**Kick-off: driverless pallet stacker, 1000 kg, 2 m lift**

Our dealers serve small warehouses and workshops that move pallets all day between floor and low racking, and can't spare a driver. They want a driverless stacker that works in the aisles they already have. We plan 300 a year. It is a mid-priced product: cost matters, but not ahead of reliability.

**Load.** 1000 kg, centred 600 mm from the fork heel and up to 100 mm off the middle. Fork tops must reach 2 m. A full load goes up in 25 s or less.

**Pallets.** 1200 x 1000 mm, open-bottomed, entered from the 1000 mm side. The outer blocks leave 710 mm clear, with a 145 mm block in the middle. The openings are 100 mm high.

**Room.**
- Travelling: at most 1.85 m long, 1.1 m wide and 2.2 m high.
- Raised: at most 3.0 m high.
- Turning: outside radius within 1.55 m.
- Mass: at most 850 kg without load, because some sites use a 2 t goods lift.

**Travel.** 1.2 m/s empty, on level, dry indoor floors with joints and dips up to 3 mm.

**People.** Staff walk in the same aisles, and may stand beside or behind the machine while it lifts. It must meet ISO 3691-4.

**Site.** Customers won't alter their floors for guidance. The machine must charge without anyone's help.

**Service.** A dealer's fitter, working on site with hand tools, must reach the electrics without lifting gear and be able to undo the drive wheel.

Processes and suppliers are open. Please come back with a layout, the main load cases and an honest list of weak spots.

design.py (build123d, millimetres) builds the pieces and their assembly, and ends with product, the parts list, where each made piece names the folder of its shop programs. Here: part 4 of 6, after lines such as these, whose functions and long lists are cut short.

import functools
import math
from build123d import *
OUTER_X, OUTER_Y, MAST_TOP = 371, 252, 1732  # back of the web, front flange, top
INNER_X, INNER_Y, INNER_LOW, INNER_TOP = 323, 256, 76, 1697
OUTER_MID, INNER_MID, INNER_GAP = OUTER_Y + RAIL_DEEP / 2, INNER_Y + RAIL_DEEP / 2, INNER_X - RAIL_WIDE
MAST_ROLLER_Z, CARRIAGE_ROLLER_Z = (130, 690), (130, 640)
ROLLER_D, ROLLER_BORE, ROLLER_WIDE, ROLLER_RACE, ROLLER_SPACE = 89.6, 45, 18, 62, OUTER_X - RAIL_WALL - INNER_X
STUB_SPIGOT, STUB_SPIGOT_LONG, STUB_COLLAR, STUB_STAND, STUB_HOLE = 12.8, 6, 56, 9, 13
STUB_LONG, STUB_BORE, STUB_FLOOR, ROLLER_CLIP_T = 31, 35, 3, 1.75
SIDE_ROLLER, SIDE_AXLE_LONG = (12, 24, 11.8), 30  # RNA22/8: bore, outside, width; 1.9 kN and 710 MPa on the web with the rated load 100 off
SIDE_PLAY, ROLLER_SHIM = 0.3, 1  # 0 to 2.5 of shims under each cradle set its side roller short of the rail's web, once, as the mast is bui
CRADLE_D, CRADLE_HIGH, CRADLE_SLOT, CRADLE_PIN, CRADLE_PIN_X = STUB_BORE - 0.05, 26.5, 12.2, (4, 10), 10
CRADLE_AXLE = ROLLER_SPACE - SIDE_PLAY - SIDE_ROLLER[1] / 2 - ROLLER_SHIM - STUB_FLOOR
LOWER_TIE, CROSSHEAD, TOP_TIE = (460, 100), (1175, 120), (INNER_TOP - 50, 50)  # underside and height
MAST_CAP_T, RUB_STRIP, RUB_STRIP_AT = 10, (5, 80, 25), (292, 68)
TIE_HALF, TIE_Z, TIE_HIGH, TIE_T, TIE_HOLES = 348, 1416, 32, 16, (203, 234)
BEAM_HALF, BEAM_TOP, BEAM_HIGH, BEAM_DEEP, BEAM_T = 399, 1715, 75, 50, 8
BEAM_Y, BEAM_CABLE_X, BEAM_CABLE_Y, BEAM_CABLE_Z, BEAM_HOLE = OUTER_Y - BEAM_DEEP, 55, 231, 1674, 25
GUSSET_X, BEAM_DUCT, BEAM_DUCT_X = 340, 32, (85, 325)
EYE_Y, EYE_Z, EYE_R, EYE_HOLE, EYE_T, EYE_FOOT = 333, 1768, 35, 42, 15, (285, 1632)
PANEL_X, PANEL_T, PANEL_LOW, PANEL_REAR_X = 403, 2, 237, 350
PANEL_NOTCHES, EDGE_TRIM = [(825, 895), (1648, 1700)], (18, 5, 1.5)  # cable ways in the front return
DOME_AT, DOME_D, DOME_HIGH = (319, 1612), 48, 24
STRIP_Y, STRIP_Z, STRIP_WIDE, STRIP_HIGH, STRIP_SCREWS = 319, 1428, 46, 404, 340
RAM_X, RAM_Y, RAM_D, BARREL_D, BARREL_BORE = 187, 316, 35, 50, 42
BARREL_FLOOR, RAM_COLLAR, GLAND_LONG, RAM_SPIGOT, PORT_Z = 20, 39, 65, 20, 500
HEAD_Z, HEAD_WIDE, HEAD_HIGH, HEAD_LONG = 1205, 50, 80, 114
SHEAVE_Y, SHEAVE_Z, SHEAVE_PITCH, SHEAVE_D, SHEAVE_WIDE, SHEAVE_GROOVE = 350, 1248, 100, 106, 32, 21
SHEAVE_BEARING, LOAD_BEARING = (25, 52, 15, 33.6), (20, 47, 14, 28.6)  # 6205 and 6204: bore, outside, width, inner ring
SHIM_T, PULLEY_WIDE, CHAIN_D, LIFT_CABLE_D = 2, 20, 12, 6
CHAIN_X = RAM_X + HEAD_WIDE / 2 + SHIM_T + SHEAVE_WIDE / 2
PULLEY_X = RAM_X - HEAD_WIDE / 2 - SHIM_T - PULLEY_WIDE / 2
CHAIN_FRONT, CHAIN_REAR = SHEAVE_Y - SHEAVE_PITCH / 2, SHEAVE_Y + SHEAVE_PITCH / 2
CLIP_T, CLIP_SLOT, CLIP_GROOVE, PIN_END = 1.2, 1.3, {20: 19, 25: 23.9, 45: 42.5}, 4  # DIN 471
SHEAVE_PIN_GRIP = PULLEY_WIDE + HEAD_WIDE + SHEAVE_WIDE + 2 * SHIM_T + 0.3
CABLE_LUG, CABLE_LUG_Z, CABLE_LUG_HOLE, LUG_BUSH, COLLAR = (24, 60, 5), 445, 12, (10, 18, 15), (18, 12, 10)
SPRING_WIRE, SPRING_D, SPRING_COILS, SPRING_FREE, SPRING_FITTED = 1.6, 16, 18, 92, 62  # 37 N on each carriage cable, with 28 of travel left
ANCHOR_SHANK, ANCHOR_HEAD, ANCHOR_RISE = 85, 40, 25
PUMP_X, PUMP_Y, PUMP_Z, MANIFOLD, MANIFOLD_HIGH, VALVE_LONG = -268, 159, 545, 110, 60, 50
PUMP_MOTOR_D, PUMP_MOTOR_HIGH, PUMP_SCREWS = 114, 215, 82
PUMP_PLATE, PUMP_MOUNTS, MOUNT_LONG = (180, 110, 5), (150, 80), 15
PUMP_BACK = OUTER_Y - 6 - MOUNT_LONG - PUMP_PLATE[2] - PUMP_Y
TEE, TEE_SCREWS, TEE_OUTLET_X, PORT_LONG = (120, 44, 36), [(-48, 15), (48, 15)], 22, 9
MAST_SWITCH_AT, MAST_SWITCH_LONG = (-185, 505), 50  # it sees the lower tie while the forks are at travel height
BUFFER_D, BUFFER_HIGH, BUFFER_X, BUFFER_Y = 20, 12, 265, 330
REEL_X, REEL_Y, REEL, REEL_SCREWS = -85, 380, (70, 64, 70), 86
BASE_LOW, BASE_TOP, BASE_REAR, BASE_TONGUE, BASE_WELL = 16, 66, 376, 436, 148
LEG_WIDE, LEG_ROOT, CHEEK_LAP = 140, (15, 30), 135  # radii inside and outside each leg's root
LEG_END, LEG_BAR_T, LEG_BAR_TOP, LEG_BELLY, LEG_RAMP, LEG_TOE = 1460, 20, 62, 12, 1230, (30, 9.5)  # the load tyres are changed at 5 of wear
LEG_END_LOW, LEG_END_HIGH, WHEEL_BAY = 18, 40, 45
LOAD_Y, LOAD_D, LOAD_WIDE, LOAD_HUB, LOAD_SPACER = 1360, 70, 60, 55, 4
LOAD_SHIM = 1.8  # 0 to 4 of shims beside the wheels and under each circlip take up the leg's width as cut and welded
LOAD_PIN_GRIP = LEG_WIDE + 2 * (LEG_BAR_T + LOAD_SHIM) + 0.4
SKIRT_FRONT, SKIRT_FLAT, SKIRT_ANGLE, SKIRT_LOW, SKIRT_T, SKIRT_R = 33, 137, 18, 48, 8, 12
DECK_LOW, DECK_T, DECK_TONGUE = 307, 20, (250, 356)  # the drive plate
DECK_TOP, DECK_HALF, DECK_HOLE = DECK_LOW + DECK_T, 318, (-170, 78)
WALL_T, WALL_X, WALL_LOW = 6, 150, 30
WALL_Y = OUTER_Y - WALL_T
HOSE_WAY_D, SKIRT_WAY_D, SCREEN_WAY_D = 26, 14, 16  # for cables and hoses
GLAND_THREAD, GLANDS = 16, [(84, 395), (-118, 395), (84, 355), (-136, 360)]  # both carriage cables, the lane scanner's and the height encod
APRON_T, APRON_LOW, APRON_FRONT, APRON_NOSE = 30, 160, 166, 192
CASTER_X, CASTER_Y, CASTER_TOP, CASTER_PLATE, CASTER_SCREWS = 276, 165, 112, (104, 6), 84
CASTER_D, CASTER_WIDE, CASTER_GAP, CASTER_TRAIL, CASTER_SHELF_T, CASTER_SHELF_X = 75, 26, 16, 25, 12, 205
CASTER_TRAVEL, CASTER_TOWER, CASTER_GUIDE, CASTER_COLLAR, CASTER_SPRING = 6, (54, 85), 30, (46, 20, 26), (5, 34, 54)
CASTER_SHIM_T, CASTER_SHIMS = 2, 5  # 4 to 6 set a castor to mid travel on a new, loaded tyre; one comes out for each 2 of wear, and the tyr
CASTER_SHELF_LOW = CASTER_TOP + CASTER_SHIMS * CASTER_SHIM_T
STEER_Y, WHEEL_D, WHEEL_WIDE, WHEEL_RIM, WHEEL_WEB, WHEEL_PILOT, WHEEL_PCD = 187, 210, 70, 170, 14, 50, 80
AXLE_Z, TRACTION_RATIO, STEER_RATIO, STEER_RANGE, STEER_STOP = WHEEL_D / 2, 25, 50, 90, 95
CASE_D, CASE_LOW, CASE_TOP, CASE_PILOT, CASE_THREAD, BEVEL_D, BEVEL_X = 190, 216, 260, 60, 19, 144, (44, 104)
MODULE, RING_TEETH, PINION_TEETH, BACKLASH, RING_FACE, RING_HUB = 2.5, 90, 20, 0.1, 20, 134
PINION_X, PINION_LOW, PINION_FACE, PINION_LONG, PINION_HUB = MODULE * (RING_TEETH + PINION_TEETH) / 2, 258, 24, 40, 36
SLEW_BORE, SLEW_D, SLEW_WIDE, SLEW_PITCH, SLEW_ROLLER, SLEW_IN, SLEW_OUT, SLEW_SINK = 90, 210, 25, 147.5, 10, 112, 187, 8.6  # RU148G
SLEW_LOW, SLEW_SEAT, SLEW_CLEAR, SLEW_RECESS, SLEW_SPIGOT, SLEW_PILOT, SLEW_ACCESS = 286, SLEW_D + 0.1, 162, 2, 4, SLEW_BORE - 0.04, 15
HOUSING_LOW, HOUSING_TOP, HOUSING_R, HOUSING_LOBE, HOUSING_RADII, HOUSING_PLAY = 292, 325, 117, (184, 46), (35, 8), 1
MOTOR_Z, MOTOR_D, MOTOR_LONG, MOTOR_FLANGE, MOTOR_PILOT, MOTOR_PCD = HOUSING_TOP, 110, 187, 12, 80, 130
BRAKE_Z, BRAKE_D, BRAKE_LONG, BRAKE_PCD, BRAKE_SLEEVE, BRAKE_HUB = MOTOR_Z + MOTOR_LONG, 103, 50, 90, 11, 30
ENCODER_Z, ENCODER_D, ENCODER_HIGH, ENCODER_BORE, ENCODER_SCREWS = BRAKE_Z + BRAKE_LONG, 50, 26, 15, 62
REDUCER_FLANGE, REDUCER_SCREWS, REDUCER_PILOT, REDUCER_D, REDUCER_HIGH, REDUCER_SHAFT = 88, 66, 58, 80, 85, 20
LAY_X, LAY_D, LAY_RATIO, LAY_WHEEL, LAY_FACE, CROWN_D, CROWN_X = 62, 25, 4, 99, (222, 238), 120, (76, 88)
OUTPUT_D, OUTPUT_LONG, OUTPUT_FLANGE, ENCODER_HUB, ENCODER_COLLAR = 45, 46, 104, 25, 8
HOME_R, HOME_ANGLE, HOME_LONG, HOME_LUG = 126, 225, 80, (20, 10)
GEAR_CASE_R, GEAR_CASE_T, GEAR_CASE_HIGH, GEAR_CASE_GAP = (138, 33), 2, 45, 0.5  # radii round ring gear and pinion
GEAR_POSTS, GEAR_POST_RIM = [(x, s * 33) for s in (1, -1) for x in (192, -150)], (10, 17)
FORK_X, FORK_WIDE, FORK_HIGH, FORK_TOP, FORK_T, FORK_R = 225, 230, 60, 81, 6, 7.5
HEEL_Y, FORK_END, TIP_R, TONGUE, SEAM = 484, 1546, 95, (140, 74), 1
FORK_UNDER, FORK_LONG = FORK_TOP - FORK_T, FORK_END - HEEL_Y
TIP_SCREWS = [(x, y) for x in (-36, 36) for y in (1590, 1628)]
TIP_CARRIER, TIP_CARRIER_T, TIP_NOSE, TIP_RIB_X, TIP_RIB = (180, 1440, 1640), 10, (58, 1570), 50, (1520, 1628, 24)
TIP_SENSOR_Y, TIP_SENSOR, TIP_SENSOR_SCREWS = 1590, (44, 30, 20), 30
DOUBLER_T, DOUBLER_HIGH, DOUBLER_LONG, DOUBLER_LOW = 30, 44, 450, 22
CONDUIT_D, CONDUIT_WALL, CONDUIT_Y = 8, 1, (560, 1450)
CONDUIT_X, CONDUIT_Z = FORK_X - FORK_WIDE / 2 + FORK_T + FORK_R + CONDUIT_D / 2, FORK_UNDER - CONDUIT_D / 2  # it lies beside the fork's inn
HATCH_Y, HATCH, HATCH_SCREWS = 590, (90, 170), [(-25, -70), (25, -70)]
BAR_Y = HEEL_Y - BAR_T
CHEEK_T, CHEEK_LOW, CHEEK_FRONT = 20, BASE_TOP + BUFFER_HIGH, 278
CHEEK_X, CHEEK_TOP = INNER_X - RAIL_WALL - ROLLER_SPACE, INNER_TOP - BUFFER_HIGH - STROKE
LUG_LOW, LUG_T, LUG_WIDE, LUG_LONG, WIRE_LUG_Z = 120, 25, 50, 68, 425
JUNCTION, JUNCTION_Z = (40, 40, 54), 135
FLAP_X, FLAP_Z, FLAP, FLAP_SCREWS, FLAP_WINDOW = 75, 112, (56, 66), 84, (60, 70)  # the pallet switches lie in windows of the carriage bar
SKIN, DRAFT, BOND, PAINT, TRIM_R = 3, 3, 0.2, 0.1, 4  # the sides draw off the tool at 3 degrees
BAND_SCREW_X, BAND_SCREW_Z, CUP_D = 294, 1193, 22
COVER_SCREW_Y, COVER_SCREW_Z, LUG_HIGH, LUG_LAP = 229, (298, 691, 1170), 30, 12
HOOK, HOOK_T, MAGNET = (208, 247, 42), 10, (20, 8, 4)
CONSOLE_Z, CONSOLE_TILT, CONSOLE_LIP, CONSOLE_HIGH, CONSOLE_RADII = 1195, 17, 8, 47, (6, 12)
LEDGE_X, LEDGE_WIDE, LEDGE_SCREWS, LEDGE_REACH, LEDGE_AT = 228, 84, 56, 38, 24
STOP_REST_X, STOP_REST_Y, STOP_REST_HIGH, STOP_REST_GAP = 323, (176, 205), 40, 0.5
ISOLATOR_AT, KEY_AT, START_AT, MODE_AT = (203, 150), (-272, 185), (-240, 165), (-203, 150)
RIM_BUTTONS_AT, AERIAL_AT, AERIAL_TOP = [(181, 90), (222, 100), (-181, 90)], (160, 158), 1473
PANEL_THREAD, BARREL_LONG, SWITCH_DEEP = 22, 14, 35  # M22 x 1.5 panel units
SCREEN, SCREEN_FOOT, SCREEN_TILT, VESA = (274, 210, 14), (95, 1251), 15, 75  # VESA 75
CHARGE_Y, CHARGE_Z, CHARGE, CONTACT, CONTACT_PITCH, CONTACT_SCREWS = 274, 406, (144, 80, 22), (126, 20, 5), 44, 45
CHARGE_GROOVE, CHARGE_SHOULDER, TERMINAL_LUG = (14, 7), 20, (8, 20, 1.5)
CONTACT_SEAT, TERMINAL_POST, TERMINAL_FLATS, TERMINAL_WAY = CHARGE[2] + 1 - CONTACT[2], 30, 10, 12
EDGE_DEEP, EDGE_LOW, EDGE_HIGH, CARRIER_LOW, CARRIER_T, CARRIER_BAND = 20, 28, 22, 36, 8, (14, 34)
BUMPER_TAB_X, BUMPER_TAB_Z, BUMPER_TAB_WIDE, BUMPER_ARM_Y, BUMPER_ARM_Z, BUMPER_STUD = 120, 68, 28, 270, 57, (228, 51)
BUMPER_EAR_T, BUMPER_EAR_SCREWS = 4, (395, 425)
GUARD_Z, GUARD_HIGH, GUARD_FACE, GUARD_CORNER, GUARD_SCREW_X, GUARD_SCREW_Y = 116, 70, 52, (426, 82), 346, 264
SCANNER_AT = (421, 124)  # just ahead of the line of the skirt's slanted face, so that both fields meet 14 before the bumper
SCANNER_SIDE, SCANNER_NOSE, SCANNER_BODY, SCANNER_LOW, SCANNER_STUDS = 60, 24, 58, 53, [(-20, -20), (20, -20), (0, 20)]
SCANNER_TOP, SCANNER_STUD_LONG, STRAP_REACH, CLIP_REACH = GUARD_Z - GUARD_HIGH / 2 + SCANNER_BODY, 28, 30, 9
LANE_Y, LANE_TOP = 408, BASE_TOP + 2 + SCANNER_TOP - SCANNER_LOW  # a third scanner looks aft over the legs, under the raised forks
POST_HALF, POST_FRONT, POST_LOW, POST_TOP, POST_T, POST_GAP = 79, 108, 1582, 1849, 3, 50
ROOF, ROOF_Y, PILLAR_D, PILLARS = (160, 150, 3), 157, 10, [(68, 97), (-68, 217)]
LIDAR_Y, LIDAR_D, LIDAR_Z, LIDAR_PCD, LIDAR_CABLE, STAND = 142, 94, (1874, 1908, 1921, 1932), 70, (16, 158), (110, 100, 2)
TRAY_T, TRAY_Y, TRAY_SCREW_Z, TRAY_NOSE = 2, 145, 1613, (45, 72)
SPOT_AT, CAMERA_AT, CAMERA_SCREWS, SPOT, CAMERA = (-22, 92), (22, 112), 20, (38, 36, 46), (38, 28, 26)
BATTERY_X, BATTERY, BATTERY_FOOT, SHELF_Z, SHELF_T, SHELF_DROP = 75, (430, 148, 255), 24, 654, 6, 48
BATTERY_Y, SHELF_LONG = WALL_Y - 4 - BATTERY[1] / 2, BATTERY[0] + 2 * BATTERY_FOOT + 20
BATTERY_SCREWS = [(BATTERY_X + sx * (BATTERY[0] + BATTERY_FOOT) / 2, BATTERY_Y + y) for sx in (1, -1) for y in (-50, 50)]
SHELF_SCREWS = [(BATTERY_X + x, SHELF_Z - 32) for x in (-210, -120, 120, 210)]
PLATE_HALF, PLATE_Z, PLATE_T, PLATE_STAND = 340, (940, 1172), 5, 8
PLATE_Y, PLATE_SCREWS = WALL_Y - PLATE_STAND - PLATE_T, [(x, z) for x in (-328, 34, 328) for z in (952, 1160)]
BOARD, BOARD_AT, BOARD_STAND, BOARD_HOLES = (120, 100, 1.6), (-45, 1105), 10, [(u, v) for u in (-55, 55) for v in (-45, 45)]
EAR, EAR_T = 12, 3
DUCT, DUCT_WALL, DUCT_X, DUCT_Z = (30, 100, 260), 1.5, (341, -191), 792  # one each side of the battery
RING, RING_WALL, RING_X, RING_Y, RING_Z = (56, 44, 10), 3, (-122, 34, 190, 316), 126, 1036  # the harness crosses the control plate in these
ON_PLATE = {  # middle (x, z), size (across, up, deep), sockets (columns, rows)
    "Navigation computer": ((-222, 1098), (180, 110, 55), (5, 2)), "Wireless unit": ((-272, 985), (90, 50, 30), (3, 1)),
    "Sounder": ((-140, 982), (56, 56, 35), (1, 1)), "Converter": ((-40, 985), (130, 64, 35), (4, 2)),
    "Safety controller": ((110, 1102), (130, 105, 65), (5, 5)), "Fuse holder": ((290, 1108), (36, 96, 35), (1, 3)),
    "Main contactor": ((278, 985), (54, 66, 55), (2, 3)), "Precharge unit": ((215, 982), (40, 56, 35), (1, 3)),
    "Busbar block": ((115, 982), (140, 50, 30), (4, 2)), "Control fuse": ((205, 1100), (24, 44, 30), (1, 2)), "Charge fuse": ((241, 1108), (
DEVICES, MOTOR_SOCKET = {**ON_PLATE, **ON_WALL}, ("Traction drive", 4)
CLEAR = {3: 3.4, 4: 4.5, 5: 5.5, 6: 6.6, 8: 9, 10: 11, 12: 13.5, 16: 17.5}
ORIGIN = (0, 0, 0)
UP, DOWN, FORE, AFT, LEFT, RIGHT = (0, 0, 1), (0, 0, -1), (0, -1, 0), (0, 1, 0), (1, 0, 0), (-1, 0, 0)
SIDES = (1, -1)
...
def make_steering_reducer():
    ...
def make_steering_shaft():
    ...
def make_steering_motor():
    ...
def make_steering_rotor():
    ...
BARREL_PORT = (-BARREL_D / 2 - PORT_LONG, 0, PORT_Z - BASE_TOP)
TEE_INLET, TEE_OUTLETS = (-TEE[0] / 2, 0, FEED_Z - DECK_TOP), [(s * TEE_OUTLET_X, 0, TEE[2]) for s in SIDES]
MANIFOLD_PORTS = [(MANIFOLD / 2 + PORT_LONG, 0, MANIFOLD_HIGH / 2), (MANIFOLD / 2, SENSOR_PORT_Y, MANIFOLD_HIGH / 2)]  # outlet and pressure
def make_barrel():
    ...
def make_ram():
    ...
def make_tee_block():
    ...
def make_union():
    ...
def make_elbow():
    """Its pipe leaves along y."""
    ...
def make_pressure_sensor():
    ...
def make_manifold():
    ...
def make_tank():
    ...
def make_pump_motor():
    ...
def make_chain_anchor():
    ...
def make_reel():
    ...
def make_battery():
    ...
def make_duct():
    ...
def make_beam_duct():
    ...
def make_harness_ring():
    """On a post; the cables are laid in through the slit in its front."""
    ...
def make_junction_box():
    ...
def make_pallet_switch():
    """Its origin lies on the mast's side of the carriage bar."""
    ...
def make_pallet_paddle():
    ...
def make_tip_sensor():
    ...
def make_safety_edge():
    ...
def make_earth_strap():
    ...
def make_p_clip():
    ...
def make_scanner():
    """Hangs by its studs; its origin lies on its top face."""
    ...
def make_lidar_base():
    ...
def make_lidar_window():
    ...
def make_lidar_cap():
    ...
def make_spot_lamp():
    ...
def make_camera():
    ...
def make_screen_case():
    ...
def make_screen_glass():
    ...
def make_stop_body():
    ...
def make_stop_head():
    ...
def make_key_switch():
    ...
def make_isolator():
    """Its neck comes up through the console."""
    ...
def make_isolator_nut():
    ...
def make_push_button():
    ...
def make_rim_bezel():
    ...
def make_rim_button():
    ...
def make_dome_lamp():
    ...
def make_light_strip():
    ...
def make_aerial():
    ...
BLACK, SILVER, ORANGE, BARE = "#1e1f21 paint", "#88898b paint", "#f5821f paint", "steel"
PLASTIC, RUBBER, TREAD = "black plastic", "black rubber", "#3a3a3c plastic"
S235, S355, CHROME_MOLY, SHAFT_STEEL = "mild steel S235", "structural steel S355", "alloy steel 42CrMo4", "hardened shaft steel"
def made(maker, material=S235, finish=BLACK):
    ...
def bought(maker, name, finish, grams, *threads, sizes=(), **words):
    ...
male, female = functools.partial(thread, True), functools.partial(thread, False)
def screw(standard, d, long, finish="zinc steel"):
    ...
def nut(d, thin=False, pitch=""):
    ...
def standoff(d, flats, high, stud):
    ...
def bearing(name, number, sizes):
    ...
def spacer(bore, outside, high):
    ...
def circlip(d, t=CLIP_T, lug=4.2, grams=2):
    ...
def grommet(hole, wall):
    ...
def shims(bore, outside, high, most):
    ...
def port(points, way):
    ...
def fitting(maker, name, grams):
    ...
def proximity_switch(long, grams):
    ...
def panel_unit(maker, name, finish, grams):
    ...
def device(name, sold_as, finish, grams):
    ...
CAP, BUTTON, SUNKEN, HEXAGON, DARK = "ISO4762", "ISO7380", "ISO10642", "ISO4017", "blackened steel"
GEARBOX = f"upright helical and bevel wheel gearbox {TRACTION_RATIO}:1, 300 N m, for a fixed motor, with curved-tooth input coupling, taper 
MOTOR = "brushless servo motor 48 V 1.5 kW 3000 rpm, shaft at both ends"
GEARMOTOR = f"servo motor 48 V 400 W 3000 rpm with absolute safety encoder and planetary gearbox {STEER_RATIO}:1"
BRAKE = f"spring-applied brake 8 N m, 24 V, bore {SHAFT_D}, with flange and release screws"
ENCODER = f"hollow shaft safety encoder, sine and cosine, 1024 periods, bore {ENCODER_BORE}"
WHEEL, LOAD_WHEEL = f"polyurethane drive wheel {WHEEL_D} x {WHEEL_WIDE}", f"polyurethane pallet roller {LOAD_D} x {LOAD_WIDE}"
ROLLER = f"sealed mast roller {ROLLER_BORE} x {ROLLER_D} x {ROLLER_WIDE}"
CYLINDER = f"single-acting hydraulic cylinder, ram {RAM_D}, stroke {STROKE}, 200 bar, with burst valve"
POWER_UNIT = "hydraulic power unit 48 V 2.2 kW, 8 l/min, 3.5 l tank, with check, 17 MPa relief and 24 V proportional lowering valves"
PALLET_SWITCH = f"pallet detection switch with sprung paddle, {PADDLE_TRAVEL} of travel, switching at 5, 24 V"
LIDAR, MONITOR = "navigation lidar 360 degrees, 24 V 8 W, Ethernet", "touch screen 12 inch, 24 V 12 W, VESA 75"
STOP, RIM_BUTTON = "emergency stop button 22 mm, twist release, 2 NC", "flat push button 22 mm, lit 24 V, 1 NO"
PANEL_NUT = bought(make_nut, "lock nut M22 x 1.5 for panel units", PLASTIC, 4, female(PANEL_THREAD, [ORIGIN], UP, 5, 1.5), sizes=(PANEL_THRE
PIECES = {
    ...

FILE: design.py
    "Gearbox input": bought(make_gearbox_input, GEARBOX, BARE, 500), "Gearbox shaft": bought(make_gearbox_shaft, GEARBOX, BARE, 1200),
    "Gearbox output": bought(make_gearbox_output, GEARBOX, BARE, 3100, female(10, ring_of(WHEEL_PCD, 6, z=WHEEL_WEB / 2), UP, 20)),
    "Wheel hub": bought(make_wheel_hub, WHEEL, "dark grey paint", 4200),
    "Drive tyre": bought(make_tyre, WHEEL, TREAD, 1000, sizes=(WHEEL_RIM, WHEEL_D, -WHEEL_WIDE / 2, WHEEL_WIDE / 2)), "Wheel bolt": screw(HEXAGON, 10, 30),
    "Motor housing": bought(make_motor_housing, MOTOR, "black paint", 2000, female(5, ring_of(BRAKE_PCD, 3, 90, BRAKE_Z), DOWN, 13)),
    "Motor stator": bought(make_motor_stator, MOTOR, "copper", 4200), "Motor rotor": bought(make_motor_rotor, MOTOR, BARE, 2800), "Motor screw": screw(CAP, 8, 22),
    "Brake body": bought(make_brake_body, BRAKE, "zinc steel", 1700, female(3, ring_of(ENCODER_SCREWS, 2, z=BRAKE_LONG), DOWN, 8)),
    "Brake disc": bought(make_brake_disc, BRAKE, "blackened steel", 150), "Brake screw": screw(CAP, 5, 60),
    "Encoder case": bought(make_encoder_case, ENCODER, PLASTIC, 110),
    "Encoder hub": bought(make_encoder_hub, ENCODER, "aluminium", 30, female(3, [(ENCODER_BORE / 2, 0, ENCODER_HIGH + ENCODER_COLLAR / 2)], LEFT, (ENCODER_HUB - ENCODER_BORE) / 2)),
    "Encoder screw": screw(CAP, 3, 6), "Encoder set screw": screw("ISO4026", 3, 5),
    "Steering reducer": bought(make_steering_reducer, GEARMOTOR, "aluminium", 1400),
    "Steering shaft": bought(make_steering_shaft, GEARMOTOR, BARE, 1000, female(6, [(0, 0, PINION_LOW - HOUSING_TOP + 0.5)], UP, 17)),
    "Steering motor": bought(make_steering_motor, GEARMOTOR, "black paint", 1200), "Steering rotor": bought(make_steering_rotor, GEARMOTOR, BARE, 400),
    "Reducer screw": screw(CAP, 6, 20), "Pinion": made(make_pinion, CHROME_MOLY, BARE), "Pinion screw": screw(CAP, 6, 16),
    "Pinion washer": bought(make_ring, "shaft end washer 6.6 x 28 x 3", "zinc steel", 14, sizes=(CLEAR[6], 28, 3)),
    "Home switch": proximity_switch(HOME_LONG, 40), "Home nut": nut(12, True, "x1"),
    "Grease nipple": bought(make_grease_nipple, "grease nipple DIN 71412 A M6", "zinc steel", 3, male(6, [ORIGIN], DOWN, 5.5)),
    "Gear floor": made(make_gear_floor), "Floor standoff": standoff(6, 10, GEAR_CASE_HIGH, 8), "Floor screw": screw(CAP, 6, 10),
    # Inner mast and lift
    "Inner rail left": made(make_inner_rail_left, S355), "Inner rail right": made(make_inner_rail_right, S355),
    "Lower tie": made(make_lower_tie, S355), "Crosshead": made(make_crosshead, S355), "Top tie": made(make_top_tie, S355), "Mast cap": made(make_mast_cap),
    "Ram head": made(make_ram_head, S355), "Chain keeper": made(make_chain_keeper),
    "Roller stub": made(make_roller_stub, S355, BARE), "Roller cradle": made(make_roller_cradle, S355, BARE), "Roller clip": circlip(ROLLER_BORE, ROLLER_CLIP_T, 6.7, 7),
    "Side roller": bought(make_inner_ring, "sealed support roller RNA22/8-2RS, {:g} x {:g} x {:g}".format(*SIDE_ROLLER), BARE, 25, sizes=(SIDE_ROLLER[0] + 0.04, *SIDE_ROLLER[1:])),
    "Side axle": bought(make_pin, f"hardened dowel pin {SIDE_ROLLER[0]} m6 x {SIDE_AXLE_LONG}, steel, ISO 8734", BARE, 26, sizes=(SIDE_ROLLER[0], SIDE_AXLE_LONG)),
    "Cradle pin": bought(make_pin, "slotted spring pin ISO 8752 {} x {}".format(*CRADLE_PIN), DARK, 0.6, sizes=(*CRADLE_PIN, 2.4), material="spring steel"),
    "Roller shim": shims(25, STUB_BORE - 0.1, ROLLER_SHIM, 2.5),
    "Roller inner ring": bought(make_inner_ring, ROLLER, BARE, 195, sizes=(ROLLER_BORE, ROLLER_RACE, ROLLER_WIDE)),
    "Roller outer ring": bought(make_outer_ring, ROLLER, BARE, 440, sizes=(ROLLER_RACE, ROLLER_D, ROLLER_WIDE)),
    "Sheave pin": made(make_sheave_pin, SHAFT_STEEL, BARE), "Sheave": made(make_sheave, "steel C45", "zinc steel"), "Cable pulley": made(make_cable_pulley, "acetal (POM)", PLASTIC),
    **bearing("Sheave bearing", 6205, SHEAVE_BEARING),
    "Sheave spacer": spacer(SHEAVE_BEARING[0], 32, SHIM_T), "Pulley washer": shims(SHEAVE_BEARING[0], 35, SHIM_T / 2, 2.5), "Sheave pin clip": circlip(SHEAVE_BEARING[0]),
    "Barrel": bought(make_barrel, CYLINDER, "black paint", 5400, female(10, [ORIGIN], UP, BARREL_FLOOR - 3), port([BARREL_PORT], LEFT)),
    "Ram": bought(make_ram, CYLINDER, "chrome", 8600, female(12, [(0, 0, HEAD_Z - BASE_TOP + 14)], DOWN, 30)),
    "Barrel screw": screw(SUNKEN, 10, 65), "Ram bolt": screw(CAP, 12, 90),
    "Chain anchor": bought(make_chain_anchor, "leaf chain anchor M16 for LH0844, with pin", DARK, 300, male(16, [ORIGIN], DOWN, ANCHOR_SHANK)),
    "Anchor nut": nut(16), "Anchor lock nut": nut(16, True),
    "Buffer": bought(make_buffer, f"rubber stop buffer {BUFFER_D} x {BUFFER_HIGH}, stud M6", RUBBER, 12, male(6, [ORIGIN], DOWN, 8)),
    "Manifold": bought(make_manifold, POWER_UNIT, "aluminium", 3400, female(10, [(s * PUMP_SCREWS / 2, PUMP_BACK, MANIFOLD_HIGH / 2) for s in SIDES], FORE, 20), port(MANIFOLD_PORTS, RIGHT)),
    "Tank": bought(make_tank, POWER_UNIT, "white plastic", 4400), "Pump motor": bought(make_pump_motor, POWER_UNIT, "black paint", 8500),
    "Pump plate": made(make_pump_plate), "Manifold screw": screw(HEXAGON, 10, 20), "Mount screw": screw(CAP, 6, 14),
    "Pump standoff": standoff(6, 10, MOUNT_LONG, WALL_T),
    "Tee block": bought(make_tee_block, "hydraulic tee block G 1/4, 250 bar", "zinc steel", 1400, port([TEE_INLET], LEFT), port(TEE_OUTLETS, DOWN)), "Tee screw": screw(CAP, 6, 45),
    "Union": fitting(make_union, "straight stud union ISO 8434-1 10 L x G 1/4, with nut and cutting ring", 45),
    "Elbow": fitting(make_elbow, "adjustable stud elbow ISO 8434-1 10 L x G 1/4, with nut and cutting ring", 85),
    "Ram pipe": made(make_ram_pipe, S235, "zinc steel"), "Feed pipe": made(make_feed_pipe, S235, "zinc steel"),
    "Pressure sensor": fitting(make_pressure_sensor, "pressure transmitter 250 bar, G 1/4, 24 V, 4 to 20 mA", 70),
    "Mast switch": proximity_switch(MAST_SWITCH_LONG, 28), "Mast switch nut": nut(12, True, "x1"),
    "Cable spring": made(make_cable_spring, "spring steel", BARE), "Lug bush": bought(make_lug_bush, f"flanged polymer bush {LUG_BUSH[0]} x {CABLE_LUG_HOLE} x {LUG_BUSH[2]}", "grey plastic", 1),
    "Cable collar": bought(make_cable_collar, f"screw-on strain relief collet for {LIFT_CABLE_D} mm cable", PLASTIC, 4),
    "Height encoder": bought(make_reel, "draw-wire safety encoder 2.3 m, 24 V, two channels", "aluminium", 550), "Reel screw": screw(CAP, 5, 12),
    # Carriage
    "Carriage bar": made(make_carriage_bar, S355), "Backrest": made(make_backrest, S355), "Roller plate": made(make_roller_plate, S355),
    "Chain lug": made(make_chain_lug, S355), "Wire lug": made(make_wire_lug), "Fork": made(make_fork, S355), "Fork doubler": made(make_fork_doubler, S355),
    "Tip carrier": made(make_tip_carrier, S355), "Tip rib": made(make_tip_rib, S355),
    "Conduit": made(make_conduit), "Hatch frame": made(make_hatch_frame), "Fork tip": made(make_fork_tip), "Heel hatch": made(make_heel_hatch),
    "Fork screw": screw(SUNKEN, 6, 12, DARK), "Tip sensor screw": screw(CAP, 4, 25), "Carriage screw": screw(CAP, 4, 10),
    "Tip sensor": bought(make_tip_sensor, "photoelectric sensor 24 V PNP, 0.3 m, with test input", PLASTIC, 50),
    "Pallet switch": bought(make_pallet_switch, PALLET_SWITCH, PLASTIC, 180), "Pallet paddle": bought(make_pallet_paddle, PALLET_SWITCH, PLASTIC, 60),
    "Junction box": bought(make_junction_box, "sensor junction box, two ways, 24 V", PLASTIC, 90),
    # Electrics
    "Battery shelf": made(make_battery_shelf), "Shelf screw": screw(CAP, 6, 12), "Battery screw": screw(CAP, 6, 10),
    "Battery": bought(make_battery, "lithium iron phosphate battery 48 V 44 Ah in a steel case, with protection board, thermistors and charging socket", "#2c3e55 paint", 28000),
    "Control plate": made(make_control_plate, "aluminium 5052-H32", "aluminium"), "Plate standoff": standoff(5, 8, PLATE_STAND, WALL_T), "Plate screw": screw(CAP, 5, 10),
    **device("Navigation computer", "fanless industrial computer 24 V 30 W with CAN and Ethernet", "dark grey paint", 1400),
    **device("Wireless unit", "Wi-Fi client, power over Ethernet, 5 W", "blue paint", 200),
    **device("Sounder", "warning sounder 24 V 2 W", PLASTIC, 90),
    **device("Converter", "DC converter 48 V to 24 V 240 W, with enable input", "aluminium", 480),
    **device("Safety controller", "safety controller 24 V, two channels, with motion monitor and a two-pole 2 A brake output with fast turn-off", "yellow plastic", 750),
    **device("Fuse holder", "bolt-down fuse 125 A 80 V in its holder, with two lugs on its load side", PLASTIC, 120),
    **device("Main contactor", "DC contactor 48 V 125 A, coil 24 V 7 W, with mirror contact", PLASTIC, 430),
    **device("Precharge unit", "precharge relay 48 V, coil 24 V 1 W, with a resistor of 22 ohm 25 W and a fuse of 3 A", "aluminium", 110),
    **device("Charge fuse", "bolt-down fuse 50 A 80 V in its holder", PLASTIC, 70),
    **device("Busbar block", "two-pole distribution block 48 V 150 A, with fuses of 80, 60 and 20 A on its ways", "grey plastic", 380),
    **device("Control fuse", "blade fuse 10 A 58 V in its holder", PLASTIC, 30),
    **device("Traction drive", "servo drive 48 V 35 A, 100 A peak, 24 V logic, CANopen, safe torque off", "aluminium", 1100),
    **device("Steering drive", "servo drive 48 V 12 A, 30 A peak, 24 V logic, CANopen, safe torque off", "aluminium", 380),
    **device("Charge contactor", "two-pole DC contactor 48 V 60 A, coil 24 V 7 W, with mirror contact", PLASTIC, 480),
    **device("Pump drive", "pump motor controller 48 V 80 A, 24 V logic, CANopen, with safe torque off for motor and valve", "aluminium", 750),
    "Device screw": screw(CAP, 4, 8), "Wall grommet": grommet(HOSE_WAY_D, WALL_T), "Skirt grommet": grommet(SKIRT_WAY_D, SKIRT_T),
    "Cable gland": (make_gland, {"bought": f"GLAND M{GLAND_THREAD}", "finish": PLASTIC}), "Beam grommet": grommet(BEAM_HOLE, BEAM_T), "Console grommet": grommet(SCREEN_WAY_D, SKIN),
    "Duct": bought(make_duct, f"cable duct {DUCT[0]} x {DUCT[1]} with lid and fixing lugs", "grey plastic", 150, material="PVC"), "Duct screw": screw(CAP, 4, 8),
    "Beam duct": bought(make_beam_duct, f"self-adhesive cable duct {BEAM_DUCT} x {BEAM_DUCT}", PLASTIC, 60, material="PVC"),
    "Harness ring": bought(make_harness_ring, f"cable ring {RING[0]} x {RING[1]} on a post, stud M4", PLASTIC, 15, male(4, [ORIGIN], DOWN, PLATE_T + 1)),
    "Edge trim": bought(make_edge_trim, f"clip-on edge trim for {PANEL_T} mm sheet", RUBBER, 1, material="rubber EPDM"),
    "IO board": made(make_io_board, "FR4", "green plastic"), "Board standoff": standoff(3, 5.5, BOARD_STAND, 6), "Board screw": screw(CAP, 3, 6),
    # Bumper and scanners
    "Bumper carrier": made(make_bumper_carrier, S355), "Bumper lug": made(make_bumper_lug, S355), "Bumper ear": made(make_bumper_ear, S355),
    "Bumper screw": screw(BUTTON, 6, 20), "Ear screw": screw(BUTTON, 6, 16), "Stud screw": screw(BUTTON, 5, 16), "Stud nut": nut(5),
    "Safety edge": bought(make_safety_edge, "rubber safety edge 20 x 22, 8.2 kilohm, formed to the bumper", RUBBER, 550, material="rubber EPDM"),
    "Earth strap": bought(make_earth_strap, "antistatic drag strap", "dark grey plastic", 3, material="rubber"),
    "P-clip": bought(make_p_clip, "P-clip for 4 mm cable", "zinc steel", 2),
    "Scanner guard": made(make_scanner_guard), "Scanner shelf": made(make_scanner_shelf), "Guard screw": screw(BUTTON, 6, 10, DARK), "Scanner nut": nut(4),
    "Scanner": bought(make_scanner, "safety laser scanner 270 degrees, 24 V 4 W", PLASTIC, 280, male(4, [(*p, 0) for p in SCANNER_STUDS], UP, SCANNER_STUD_LONG)),
    "Lane bracket": made(make_lane_bracket), "Lane screw": screw(CAP, 5, 12),
    # Sensor head
    "Post left": made(make_post_left), "Post right": made(make_post_right), "Post rib": made(make_post_rib), "Post screw": screw(BUTTON, 6, 12),
    "Head plate": made(make_head_plate), "Pillar": made(make_pillar, S355), "Roof": made(make_roof),
    "Lidar stand": made(make_lidar_stand), "Head screw": screw(CAP, 5, 16, DARK), "Camera tray": made(make_camera_tray),
    "Lidar screw": screw(BUTTON, 4, 8, DARK), "Camera screw": screw(CAP, 4, 8, DARK), "Tray screw": screw(BUTTON, 4, 10, DARK), "Tray nut": nut(4),
    "Lidar base": bought(make_lidar_base, LIDAR, PLASTIC, 300, female(4, ring_of(LIDAR_PCD, 3, 90), UP, 9)),
    "Lidar window": bought(make_lidar_window, LIDAR, "#d8232a plastic", 60), "Lidar cap": bought(make_lidar_cap, LIDAR, PLASTIC, 60),
    "Spot lamp": bought(make_spot_lamp, "blue LED floor spot 24 V 5 W", PLASTIC, 90, female(4, ring_of(CAMERA_SCREWS, 2), UP, 8)),
    "Camera": bought(make_camera, "obstacle camera, power over Ethernet, 3 W", PLASTIC, 60, female(4, ring_of(CAMERA_SCREWS, 2), UP, 8)),
    # Covers and what they carry
    "Side panel left": made(make_side_panel_left), "Side panel right": made(make_side_panel_right), "Panel screw": screw(BUTTON, 5, 10, DARK),
    "Panel standoff": standoff(5, 8, PANEL_X - PANEL_T - OUTER_X - EYE_T, 8), "Panel top screw": screw(BUTTON, 5, 10), "Rail screw": screw(BUTTON, 5, 6),
    "Dome lamp": panel_unit(make_dome_lamp, "dome signal lamp with LEDs, 24 V 2 W, M22", "white plastic", 40),
    "Dome nut": PANEL_NUT, "Button nut": PANEL_NUT,
    "Light strip": bought(make_light_strip, "signal light strip with LEDs, 24 V 6 W", "white plastic", 200, female(4, ring_of(STRIP_SCREWS, 2, 90), UP, 8)), "Strip screw": screw(BUTTON, 4, 8),
    "Charge block": made(make_charge_block, "acetal (POM)", "#5fb856 plastic"), "Contact strip": made(make_contact_strip, "copper", "copper"),
    "Contact screw": screw(SUNKEN, 5, 16), "Terminal screw": screw(SUNKEN, 5, 45), "Charge screw": screw(BUTTON, 5, 25), "Charge nut": nut(5), "Terminal nut": nut(5),
    "Shoulder screw": bought(make_shoulder_screw, f"shoulder screw 6 x {CHARGE_SHOULDER}, M5, ISO 7379, 12.9", DARK, 8, male(5, [ORIGIN], DOWN, 9.5)),
    "Terminal post": bought(make_nut, f"brass coupling nut M5 x {TERMINAL_POST}", "brass", 17, female(5, [ORIGIN], UP, TERMINAL_POST), sizes=(5, TERMINAL_FLATS, TERMINAL_POST)),
    "Terminal lug": bought(make_terminal_lug, "copper tube lug 10 mm2, M5", "copper", 5),
    "Cover": made(make_cover, "ABS", SILVER), "Grip": made(make_grip, "ABS", SILVER), "Band": made(make_band, "ABS", ORANGE), "Cover screw": screw(BUTTON, 5, 10, DARK),
    "Cover hook": made(make_cover_hook, "ABS", PLASTIC), "Cover magnet": bought(make_magnet, "nickel-plated block magnet, 20 N", "nickel", 5),
    "Band cup": bought(make_screw_cup, "cup washer M5 x 22, black nylon", PLASTIC, 1), "Band screw": screw(BUTTON, 5, 14, DARK),
    "Console": made(make_console, "ABS"), "Console screw": screw(BUTTON, 5, 10, DARK), "Screen holder": made(make_screen_holder), "Holder screw": screw(SUNKEN, 5, 12, DARK),
    "Screen screw": screw(BUTTON, 4, 10, DARK),
    "Screen case": bought(make_screen_case, MONITOR, PLASTIC, 900, female(4, grid_of(VESA, VESA, -SCREEN[2]), UP, 8)), "Screen glass": bought(make_screen_glass, MONITOR, "#5e5f61 plastic", 140),
    "Stop body": panel_unit(make_stop_body, STOP, "yellow plastic", 25), "Stop head": bought(make_stop_head, STOP, "red plastic", 20),
    "Isolator": bought(make_isolator, "battery isolator switch 48 V 200 A with removable key, neck M22", "nickel", 220, male(PANEL_THREAD, [(0, 0, -SKIN)], UP, SKIN + 12, 1.5)),
    "Isolator nut": bought(make_isolator_nut, "bezel nut M22 x 1.5", "nickel", 25, female(PANEL_THREAD, [ORIGIN], UP, 12, 1.5)),
    "Key switch": panel_unit(make_key_switch, "key switch 22 mm, two positions, 1 NO", "nickel", 60),
    "Start button": panel_unit(make_push_button, "push button 22 mm, lit 24 V, 1 NO", "#35a9d4 plastic", 20),
    "Mode button": panel_unit(make_push_button, "push button 22 mm, 1 NO", "grey plastic", 20),
    "Rim bezel": panel_unit(make_rim_bezel, RIM_BUTTON, "chrome", 25), "Rim button": bought(make_rim_button, RIM_BUTTON, "#4d93d6 plastic", 3),
    "Aerial": bought(make_aerial, "hinged whip aerial 2.4 and 5 GHz, M8 stud", PLASTIC, 25, male(8, [ORIGIN], DOWN, 12)), "Aerial nut": nut(8, True),
}


def build(name):
    piece = PIECES[name][0]()
    piece.label = name
    return piece


def seats(points, way):
    return [on(p, way) for p in points]


def flipped(side, y=0, z=0):
    """For a piece drawn on the left side: turned over for the right."""
    return Location((0, y, z), (0, 90 - 90 * side, 0))


def sideways(side, x, y, z):
    """A place on one side whose z points outward."""
    return on((side * x, y, z), (side, 0, 0))


def behind(seat, deep):
    """On the far side of a wall, looking away from it."""
    return seat * Location((0, 0, -deep), (180, 0, 0))


def raised(places, *heights):
    return [at * Pos(0, 0, z) for at in places for z in heights]


def pattern(places, points):
    return [at * Pos(p) for at in places for p in points]


if __name__ == "__main__":
    part = {name: build(name) for name in PIECES}

    here, steer = Pos(), Pos(0, STEER_Y, 0)
    wheel = on((0, STEER_Y, AXLE_Z), LEFT)
    reducer, brake, encoder = Pos(PINION_X, STEER_Y, HOUSING_TOP), steer * Pos(0, 0, BRAKE_Z), steer * Pos(0, 0, ENCODER_Z)
    mesh = Rot(0, 0, 180 / PINION_TEETH)
    pinion = Pos(PINION_X, STEER_Y, PINION_LOW) * mesh
    gear_halves = [steer * Location((0, 0, HOUSING_LOW), (90 - 90 * s, 0, 0)) for s in SIDES]

    gear_posts = seats([(x, STEER_Y + y, HOUSING_LOW) for x, y in GEAR_POSTS], DOWN)
    home = steer * Pos(HOME_AT) * Pos(0, 0, CASE_TOP + 2)
    axles = [sideways(s, FORK_X, LOAD_Y, LOAD_D / 2) for s in SIDES]
    load_wheels = raised(axles, -LOAD_WIDE - LOAD_SPACER, LOAD_SPACER)
    wheel_shims = [at for s in (-1, 1) for out in (LEG_WIDE / 2 - LOAD_SHIM / 2 - 0.2, LOAD_PIN_GRIP / 2 - LOAD_SHIM / 2 - 0.2) for at in raised(axles, s * out - LOAD_SHIM / 2)]
    wheel_bearings = raised(load_wheels, 0, LOAD_WIDE - LOAD_BEARING[2])
    casters = [Pos(s * CASTER_X, CASTER_Y, CASTER_TOP) for s in SIDES]
    stubs = [sideways(s, INNER_X, OUTER_MID, z) for s in SIDES for z in MAST_ROLLER_Z] + [sideways(s, CHEEK_X, INNER_MID, z) for s in SIDES for z in CARRIAGE_ROLLER_Z]
    cradles = raised(stubs, STUB_FLOOR + ROLLER_SHIM)
    side_axles = [at * on((0, 0, CRADLE_AXLE), LEFT) for at in cradles]
    sheaves = [sideways(s, CHAIN_X, SHEAVE_Y, SHEAVE_Z) for s in SIDES]
    pulleys = [sideways(s, PULLEY_X, SHEAVE_Y, SHEAVE_Z) for s in SIDES]
    sheave_grip = SHEAVE_PIN_GRIP + SHIM_T / 2
    sheave_pins = raised(sheaves, SHEAVE_WIDE / 2 - sheave_grip)
    sheave_bearings = raised(sheaves, -SHEAVE_WIDE / 2, SHIM_T / 2)
    cylinders = [Location((s * RAM_X, RAM_Y, BASE_TOP), (0, 0, 90 - 90 * s)) for s in SIDES]
    anchors = [Pos(s * CHAIN_X, y, z) for y, z in ((CHAIN_FRONT, DECK_TOP), (CHAIN_REAR, LUG_LOW + LUG_T)) for s in SIDES]
    pump = Pos(PUMP_X, PUMP_Y, PUMP_Z)
    pump_plate = on((PUMP_X, WALL_Y - MOUNT_LONG, PUMP_Z + MANIFOLD_HIGH / 2), FORE)
    tee, reel = Pos(0, RAM_Y, DECK_TOP), Pos(REEL_X, REEL_Y, BASE_TOP)
    elbows = [*[at * on(BARREL_PORT, RIGHT) for at in cylinders], tee * on(TEE_INLET, RIGHT) * Rot(0, 0, -90), pump * on(MANIFOLD_PORTS[0], LEFT) * Rot(0, 0, 180)]
    pressure_sensor, mast_switch = pump * on(MANIFOLD_PORTS[1], LEFT), on((MAST_SWITCH_AT[0], OUTER_Y + 1, MAST_SWITCH_AT[1]), FORE)
    cable_lugs = [Pos(s * PULLEY_X, CHAIN_FRONT, CABLE_LUG_Z) for s in SIDES]
    trims = [on((s * (OUTER_X + 1.5 + EDGE_TRIM[0] / 2), OUTER_Y + PANEL_T / 2, z), way)
             for s, z, way in [*[(s, z, way) for z, way in zip(PANEL_NOTCHES[0], (UP, DOWN)) for s in SIDES], (1, PANEL_NOTCHES[1][0], UP)]]
    hooks = [side_seat(s, COVER_SCREW_Y, COVER_SCREW_Z[2] + LUG_HIGH / 2, SKIN + BOND + HOOK_T / 2) * Rot(0, 90 - 90 * s, 0) for s in SIDES]
    tips = [Pos(s * FORK_X, FORK_END, FORK_UNDER) for s in SIDES]
    hatches = [Pos(s * FORK_X, HATCH_Y, FORK_UNDER) for s in SIDES]
    tip_sensors = [Pos(s * FORK_X, TIP_SENSOR_Y, FORK_UNDER - TIP_CARRIER_T) for s in SIDES]
    flaps = [on((s * FLAP_X, BAR_Y, FLAP_Z), AFT) for s in SIDES]
    junctions = [on((s * PULLEY_X, BAR_Y, JUNCTION_Z), FORE) for s in SIDES]
    mounted = {name: on((x, PLATE_Y if name in ON_PLATE else WALL_Y, z), FORE) for name, ((x, z), _, _) in DEVICES.items()}
    board = on((BOARD_AT[0], PLATE_Y - BOARD_STAND, BOARD_AT[1]), FORE)
    scanners = [Location((s * SCANNER_AT[0], SCANNER_AT[1], SCANNER_TOP), (0, 0, 45 * s)) for s in SIDES] + [Location((0, LANE_Y, LANE_TOP), (0, 0, 180))]
    bumper_lugs = [on((s * BUMPER_TAB_X, SKIRT_FRONT + SKIRT_T, BUMPER_TAB_Z), AFT) for s in SIDES]
    bumper_ears = [sideways(s, OUTER_X, BUMPER_ARM_Y, BUMPER_ARM_Z) for s in SIDES]
    ear_feet = [Pos(s * x, BUMPER_ARM_Y, CARRIER_LOW + CARRIER_T) for s in SIDES for x in BUMPER_EAR_SCREWS]
    tray_pivots = [sideways(s, POST_HALF, TRAY_Y, TRAY_SCREW_Z) for s in SIDES]
    guard_seats = [seat for s in SIDES for seat in (sideways(s, OUTER_X, GUARD_SCREW_Y, GUARD_Z), on(*facet(s * GUARD_SCREW_X, GUARD_Z)))]
    strap, p_clip = Pos(*BUMPER_STUD, CARRIER_LOW), Pos(-BUMPER_STUD[0], BUMPER_STUD[1], CARRIER_LOW + CARRIER_T)
    lidar, head = Pos(0, LIDAR_Y, LIDAR_Z[0]), Pos(0, ROOF_Y, POST_TOP)
    spot, camera = (Pos(*at, POST_LOW + TRAY_T) for at in (SPOT_AT, CAMERA_AT))
    charge, dome, strip = sideways(1, PANEL_X, CHARGE_Y, CHARGE_Z), sideways(1, PANEL_X, *DOME_AT), sideways(-1, PANEL_X, STRIP_Y, STRIP_Z)
    contacts = [charge * Pos(0, s * CONTACT_PITCH / 2, CONTACT_SEAT) for s in SIDES]
    terminals = [behind(at, 0) for at in contacts]
    cups = [band_seat(s, -BOND - SKIN) for s in SIDES]
    desk = lambda *at: CONSOLE_PLACE * console_seat(*at)
    stops, rim_buttons = raised([CONSOLE_PLACE * stop_seat(s) for s in SIDES], PAINT), [desk(*at, 2.5 * PAINT) for at in RIM_BUTTONS_AT]
    isolator, key, start, mode = (desk(*at) for at in (ISOLATOR_AT, KEY_AT, START_AT, MODE_AT))
    aerials, buttons = [desk(s * AERIAL_AT[0], AERIAL_AT[1]) for s in SIDES], [*stops, key, start, mode, *rim_buttons]

    assembly = Compound(children=[
        Pos(0, 0, BASE_LOW) * part["Base plate"],  # Base plate-1
        *[Pos(s * FORK_X + k * (LEG_WIDE + LEG_BAR_T) / 2, 0, 0) * part["Leg bar"] for s in SIDES for k in SIDES],  # Leg bar
        *[Pos(s * FORK_X, LOAD_Y + WHEEL_BAY, LEG_END_LOW) * part["Leg end"] for s in SIDES],  # Leg end
        here * part["Outer rail left"],  # Outer rail left-1
        here * part["Outer rail right"],  # Outer rail right-1
        *[Pos(s * (OUTER_X + RUB_STRIP[0] / 2), *RUB_STRIP_AT) * part["Rubbing strip"] for s in SIDES],  # Rubbing strip
        here * part["Skirt"],  # Skirt-1
        *[Location((0, OUTER_Y - WALL_T / 2, 0), (0, 0, 90 - 90 * s)) * part["Lower wall"] for s in SIDES],  # Lower wall
        *[flipped(s, z=CASTER_SHELF_LOW + CASTER_SHELF_T / 2) * part["Caster shelf"] for s in SIDES],  # Caster shelf
        Pos(0, 0, BASE_TOP) * part["Wheel guard"],  # Wheel guard-1
        Pos(0, 0, DECK_LOW) * part["Drive plate"],  # Drive plate-1
        Pos(0, OUTER_Y, 0) * part["Bulkhead"],  # Bulkhead-1
        *[Pos(s * (OUTER_X + APRON_T / 2), 0, 0) * part["Apron"] for s in SIDES],  # Apron
        Pos(0, OUTER_Y, TIE_Z) * part["Cross tie"],  # Cross tie-1
        Pos(0, BEAM_Y, BEAM_TOP) * part["Top beam"],  # Top beam-1
        *[Pos(s * (BEAM_HALF - BEAM_T / 2), BEAM_Y, BEAM_TOP) * part["Beam cap"] for s in SIDES],  # Beam cap
        *[Pos(s * GUSSET_X, BEAM_Y, BEAM_TOP) * part["Beam gusset"] for s in SIDES],  # Beam gusset
        Pos(0, BEAM_Y, BEAM_TOP) * part["Portal"],  # Portal-1
        *[Pos(s * (OUTER_X + EYE_T / 2), EYE_Y, EYE_Z) * part["Lifting eye"] for s in SIDES],  # Lifting eye
        *[flipped(s, z=z) * part["Cover lug"] for s, z in COVER_SCREWS if z > DECK_TOP],  # Cover lug
        *[flipped(s, z=COVER_SCREW_Z[0]) * part["Skirt lug"] for s in SIDES],  # Skirt lug
        Pos(0, 0, CHARGE_Z) * part["Charge lug"],  # Charge lug-1
        *[flipped(s, z=BAND_SCREW_Z) * part["Band arm"] for s in SIDES],  # Band arm
        *[Pos(s * LEDGE_X, WALL_Y, console_low(WALL_Y) + CONSOLE_HIGH - SKIN / cos(CONSOLE_TILT)) * part["Console ledge"] for s in SIDES],  # Console ledge
        *[Pos(s * STOP_REST_X, 0, 0) * part["Stop rest"] for s in SIDES],  # Stop rest
        *[at * part["Cable lug"] for at in cable_lugs],  # Cable lug
        *[at * part["Wheel pin"] for at in raised(axles, -LOAD_PIN_GRIP / 2)],  # Wheel pin
        *[at * part["Wheel pin clip"] for at in raised(axles, -LOAD_PIN_GRIP / 2 - CLIP_T, LOAD_PIN_GRIP / 2)],  # Wheel pin clip
        *[at * part["Load hub"] for at in load_wheels],  # Load hub
        *[at * part["Load tyre"] for at in load_wheels],  # Load tyre
        *[at * part["Wheel bearing inner ring"] for at in wheel_bearings],  # Wheel bearing inner ring
        *[at * part["Wheel bearing outer ring"] for at in wheel_bearings],  # Wheel bearing outer ring
        *[at * part["Wheel sleeve"] for at in raised(load_wheels, LOAD_BEARING[2])],  # Wheel sleeve
        *[at * part["Wheel spacer"] for at in raised(load_wheels, -LOAD_SPACER, LOAD_WIDE)],  # Wheel spacer
        *[at * part["Wheel shim"] for at in wheel_shims],  # Wheel shim
        *[at * part["Caster plate"] for at in casters],  # Caster plate
        *[at * part["Caster slider"] for at in casters],  # Caster slider
        *[at * part["Caster spring"] for at in raised(casters, CASTER_COLLAR[2])],  # Caster spring
        *[at * part["Caster fork"] for at in casters],  # Caster fork
        *[at * on((0, -CASTER_TRAIL, CASTER_D / 2 - CASTER_TOP), LEFT) * part["Caster wheels"] for at in casters],  # Caster wheels
        *[at * Location((0, 0, k * CASTER_SHIM_T), (0, 0, 90 - 90 * s)) * part["Caster shim"] for k in range(CASTER_SHIMS) for at, s in zip(casters, SIDES)],  # Caster shim
        *[behind(at, CASTER_PLATE[1]) * part["Caster screw"] for at in pattern(casters, grid_of(CASTER_SCREWS, CASTER_SCREWS))],  # Caster screw
        steer * part["Drive housing"],  # Drive housing-1
        *[at * part["Housing screw"] for at in raised(pattern([steer], HOUSING_SCREWS), DECK_TOP)],  # Housing screw
        *[at * part["Steering stop"] for at in raised(pattern([steer], STOP_PINS), CASE_TOP - HOME_LUG[1])],  # Steering stop
        steer * Pos(0, 0, SLEW_LOW) * part["Slew inner ring"],  # Slew inner ring-1
        steer * Pos(0, 0, SLEW_LOW) * part["Slew outer ring"],  # Slew outer ring-1
        *[steer * at * part["Slew screw"] for at in seats(ring_of(SLEW_OUT, 12, 15, SLEW_LOW + SLEW_SINK), DOWN)],  # Slew screw
        steer * Pos(0, 0, CASE_TOP) * part["Ring gear"],  # Ring gear-1
        *[at * part["Gearbox screw"] for at in pattern([steer], ring_of(SLEW_IN, 12, z=SLEW_LOW + SLEW_WIDE - SLEW_SINK))],  # Gearbox screw
        steer * part["Gearbox case"],  # Gearbox case-1
        steer * part["Gearbox input"],  # Gearbox input-1
        steer * Pos(LAY_X, 0, 0) * part["Gearbox shaft"],  # Gearbox shaft-1
        wheel * part["Gearbox output"],  # Gearbox output-1
        wheel * part["Wheel hub"],  # Wheel hub-1
        wheel * part["Drive tyre"],  # Drive tyre-1
        *[behind(at, WHEEL_WEB / 2) * part["Wheel bolt"] for at in pattern([wheel], ring_of(WHEEL_PCD, 6))],  # Wheel bolt
        steer * part["Motor housing"],  # Motor housing-1
        steer * part["Motor stator"],  # Motor stator-1
        steer * part["Motor rotor"],  # Motor rotor-1
        *[at * part["Motor screw"] for at in pattern([steer], ring_of(MOTOR_PCD, 4, 45, MOTOR_Z + MOTOR_FLANGE))],  # Motor screw
        brake * part["Brake body"],  # Brake body-1
        brake * part["Brake disc"],  # Brake disc-1
        *[at * part["Brake screw"] for at in pattern([brake], ring_of(BRAKE_PCD, 3, 90, BRAKE_LONG))],  # Brake screw
        encoder * part["Encoder case"],  # Encoder case-1
        encoder * part["Encoder hub"],  # Encoder hub-1
        *[at * part["Encoder screw"] for at in pattern([encoder], ring_of(ENCODER_SCREWS, 2, z=1))],  # Encoder screw
        encoder * on((ENCODER_HUB / 2, 0, ENCODER_HIGH + ENCODER_COLLAR / 2), LEFT) * part["Encoder set screw"],  # Encoder set screw-1
        reducer * part["Steering reducer"],  # Steering reducer-1
        reducer * mesh * part["Steering shaft"],  # Steering shaft-1
        reducer * part["Steering motor"],  # Steering motor-1
        reducer * part["Steering rotor"],  # Steering rotor-1
        *[at * part["Reducer screw"] for at in pattern([reducer], grid_of(REDUCER_SCREWS, REDUCER_SCREWS, 10))],  # Reducer screw
        pinion * part["Pinion"],  # Pinion-1
        behind(pinion, 0) * part["Pinion washer"],  # Pinion washer-1
        behind(pinion, 3) * part["Pinion screw"],  # Pinion screw-1
        home * part["Home switch"],  # Home switch-1
        steer * on((*HOME_AT[:2], HOUSING_LOW), DOWN) * part["Home nut"],  # Home nut-1
        *[at * part["Floor standoff"] for at in gear_posts],  # Floor standoff
        *[at * Pos(0, 0, -s * (GEAR_CASE_HIGH + GEAR_CASE_T / 2)) * part["Gear floor"] for at, s in zip(gear_halves, SIDES)],  # Gear floor
        *[at * Pos(0, 0, -s * (GEAR_CASE_HIGH + GEAR_CASE_GAP) / 2) * part["Gear wall"] for at, s in zip(gear_halves, SIDES)],  # Gear wall
        *[at * part["Floor screw"] for at in raised(gear_posts, GEAR_CASE_HIGH + GEAR_CASE_T)],  # Floor screw
        steer * Pos(NIPPLE_AT) * part["Grease nipple"],  # Grease nipple-1
        here * part["Inner rail left"],  # Inner rail left-1
        here * part["Inner rail right"],  # Inner rail right-1
        Pos(0, INNER_Y, LOWER_TIE[0]) * part["Lower tie"],  # Lower tie-1
        Pos(0, INNER_Y, CROSSHEAD[0]) * part["Crosshead"],  # Crosshead-1
        Pos(0, INNER_Y, TOP_TIE[0]) * part["Top tie"],  # Top tie-1
        Pos(0, INNER_Y, INNER_TOP) * part["Mast cap"],  # Mast cap-1
        *[Pos(s * RAM_X, RAM_Y, HEAD_Z) * part["Ram head"] for s in SIDES],  # Ram head
        *[Location((s * RAM_X, SHEAVE_Y, HEAD_Z + HEAD_HIGH), (0, 0, 90 - 90 * s)) * part["Chain keeper"] for s in SIDES],  # Chain keeper
        *[at * part["Roller stub"] for at in stubs],  # Roller stub
        *[at * part["Roller inner ring"] for at in raised(stubs, STUB_STAND)],  # Roller inner ring
        *[at * part["Roller outer ring"] for at in raised(stubs, STUB_STAND)],  # Roller outer ring
        *[at * part["Roller clip"] for at in raised(stubs, STUB_STAND + ROLLER_WIDE)],  # Roller clip
        *[at * part["Roller shim"] for at in raised(stubs, STUB_FLOOR)],  # Roller shim
        *[at * part["Cradle pin"] for at in pattern(stubs, [(CRADLE_PIN_X, 0, 0)])],  # Cradle pin
        *[at * part["Roller cradle"] for at in cradles],  # Roller cradle
        *[at * part["Side axle"] for at in raised(side_axles, -SIDE_AXLE_LONG / 2)],  # Side axle
        *[at * part["Side roller"] for at in raised(side_axles, -SIDE_ROLLER[2] / 2)],  # Side roller
        *[at * part["Sheave pin"] for at in sheave_pins],  # Sheave pin
        *[at * part["Sheave pin clip"] for at in raised(sheave_pins, -CLIP_T, sheave_grip)],  # Sheave pin clip
        *[at * part["Pulley washer"] for at in sheave_pins],  # Pulley washer
        *[at * part["Cable pulley"] for at in pulleys],  # Cable pulley
        *[at * part["Sheave"] for at in sheaves],  # Sheave
        *[at * part["Sheave bearing inner ring"] for at in sheave_bearings],  # Sheave bearing inner ring
        *[at * part["Sheave bearing outer ring"] for at in sheave_bearings],  # Sheave bearing outer ring
        *[at * part["Sheave spacer"] for at in raised(sheaves, -SHIM_T / 2, -SHEAVE_WIDE / 2 - SHIM_T) + raised(pulleys, PULLEY_WIDE / 2)],  # Sheave spacer
        *[at * part["Barrel"] for at in cylinders],  # Barrel
        *[at * part["Ram"] for at in cylinders],  # Ram
        *[behind(at, BASE_TOP - BASE_LOW) * part["Barrel screw"] for at in cylinders],  # Barrel screw
        *[Pos(s * RAM_X, RAM_Y, HEAD_Z + HEAD_HIGH) * part["Ram bolt"] for s in SIDES],  # Ram bolt
        *[at * part["Chain anchor"] for at in raised(anchors, ANCHOR_RISE)],  # Chain anchor
        *[at * part["Anchor lock nut"] for at in anchors],  # Anchor lock nut
        *[behind(at, t) * part["Anchor nut"] for at, t in zip(anchors, (DECK_T, DECK_T, LUG_T, LUG_T))],  # Anchor nut
        *[on((s * BUFFER_X, y, z), way) * part["Buffer"] for y, z, way in ((BUFFER_Y, BASE_TOP, UP), (INNER_MID, INNER_TOP, DOWN)) for s in SIDES],  # Buffer
        pump * part["Manifold"],  # Manifold-1
        pump * part["Tank"],  # Tank-1
        pump * part["Pump motor"],  # Pump motor-1
        pump_plate * part["Pump plate"],  # Pump plate-1
        *[behind(at, 0) * part["Manifold screw"] for at in pattern([pump_plate], ring_of(PUMP_SCREWS, 2))],  # Manifold screw
        *[at * part["Pump standoff"] for at in seats(pump_mounts(WALL_Y), FORE)],  # Pump standoff
        *[at * part["Mount screw"] for at in pattern([pump_plate], grid_of(*PUMP_MOUNTS, PUMP_PLATE[2]))],  # Mount screw
        tee * part["Tee block"],  # Tee block-1
        *[tee * Pos(*p, TEE[2]) * part["Tee screw"] for p in TEE_SCREWS],  # Tee screw
        *[at * part["Union"] for at in pattern([tee], TEE_OUTLETS)],  # Union
        *[at * part["Elbow"] for at in elbows],  # Elbow
        *[Location((0, RAM_Y, 0), (0, 0, 90 - 90 * s)) * part["Ram pipe"] for s in SIDES],  # Ram pipe
        here * part["Feed pipe"],  # Feed pipe-1
        pressure_sensor * part["Pressure sensor"],  # Pressure sensor-1
        mast_switch * part["Mast switch"],  # Mast switch-1
        mast_switch * Pos(0, 0, WALL_T + 1) * part["Mast switch nut"],  # Mast switch nut-1
        *[at * part["Lug bush"] for at in raised(cable_lugs, CABLE_LUG[2])],  # Lug bush
        *[at * part["Cable spring"] for at in raised(cable_lugs, -SPRING_FITTED)],  # Cable spring
        *[at * part["Cable collar"] for at in raised(cable_lugs, -SPRING_FITTED)],  # Cable collar
        reel * part["Height encoder"],  # Height encoder-1
        *[at * part["Reel screw"] for at in pattern([reel], ring_of(REEL_SCREWS, 2, z=EAR_T))],  # Reel screw
        Pos(0, BAR_Y, 0) * part["Carriage bar"],  # Carriage bar-1
        Pos(0, BAR_Y, 0) * part["Backrest"],  # Backrest-1
        *[Pos(s * (CHEEK_X - CHEEK_T / 2), 0, 0) * part["Roller plate"] for s in SIDES],  # Roller plate
        *[Pos(s * CHAIN_X, CHAIN_REAR, LUG_LOW) * part["Chain lug"] for s in SIDES],  # Chain lug
        Pos(REEL_X, REEL_Y, WIRE_LUG_Z) * part["Wire lug"],  # Wire lug-1
        *[Pos(s * FORK_X, HEEL_Y, FORK_TOP) * part["Fork"] for s in SIDES],  # Fork
        *[Pos(s * FORK_X + k * ((FORK_WIDE - DOUBLER_T) / 2 - FORK_T), HEEL_Y, DOUBLER_LOW) * part["Fork doubler"] for s in SIDES for k in SIDES],  # Fork doubler
        *[on((s * CONDUIT_X, CONDUIT_Y[0], CONDUIT_Z), AFT) * part["Conduit"] for s in SIDES],  # Conduit
        *[at * part["Tip carrier"] for at in raised(tips, -TIP_CARRIER_T)],  # Tip carrier
        *[at * part["Tip rib"] for at in pattern(tips, ring_of(2 * TIP_RIB_X, 2, z=-TIP_CARRIER_T))],  # Tip rib
        *[at * part["Hatch frame"] for at in raised(hatches, -FORK_T)],  # Hatch frame
        *[at * part["Fork tip"] for at in tips],  # Fork tip
        *[at * part["Heel hatch"] for at in hatches],  # Heel hatch
        *[at * part["Fork screw"] for at in pattern(tips, [(x, y - FORK_END, FORK_T) for x, y in TIP_SCREWS]) + pattern(hatches, [(*p, FORK_T) for p in HATCH_SCREWS])],  # Fork screw
        *[at * part["Tip sensor"] for at in tip_sensors],  # Tip sensor
        *[behind(at, TIP_SENSOR[2]) * part["Tip sensor screw"] for at in pattern(tip_sensors, ring_of(TIP_SENSOR_SCREWS, 2))],  # Tip sensor screw
        *[at * part["Pallet switch"] for at in flaps],  # Pallet switch
        *[at * part["Pallet paddle"] for at in flaps],  # Pallet paddle
        *[at * part["Junction box"] for at in junctions],  # Junction box
        *[at * part["Carriage screw"] for at in pattern([behind(flap, 0) for flap in flaps], ring_of(FLAP_SCREWS, 2, 90, EAR_T)) + pattern(junctions, ring_of(JUNCTION[1] + EAR, 2, 90, EAR_T))],  # Carriage screw
        Pos(BATTERY_X, WALL_Y, SHELF_Z) * part["Battery shelf"],  # Battery shelf-1
        *[on((x, WALL_Y - SHELF_T, z), FORE) * part["Shelf screw"] for x, z in SHELF_SCREWS],  # Shelf screw
        Pos(BATTERY_X, BATTERY_Y, SHELF_Z) * part["Battery"],  # Battery-1
        *[Pos(*p, SHELF_Z + EAR_T) * part["Battery screw"] for p in BATTERY_SCREWS],  # Battery screw
        Pos(0, PLATE_Y, 0) * part["Control plate"],  # Control plate-1
        *[on((x, WALL_Y, z), FORE) * part["Plate standoff"] for x, z in PLATE_SCREWS],  # Plate standoff
        *[on((x, PLATE_Y, z), FORE) * part["Plate screw"] for x, z in PLATE_SCREWS],  # Plate screw
        mounted["Navigation computer"] * part["Navigation computer"],  # Navigation computer-1
        mounted["Wireless unit"] * part["Wireless unit"],  # Wireless unit-1
        mounted["Sounder"] * part["Sounder"],  # Sounder-1
        mounted["Converter"] * part["Converter"],  # Converter-1
        mounted["Safety controller"] * part["Safety controller"],  # Safety controller-1
        mounted["Fuse holder"] * part["Fuse holder"],  # Fuse holder-1
        mounted["Main contactor"] * part["Main contactor"],  # Main contactor-1
        mounted["Precharge unit"] * part["Precharge unit"],  # Precharge unit-1
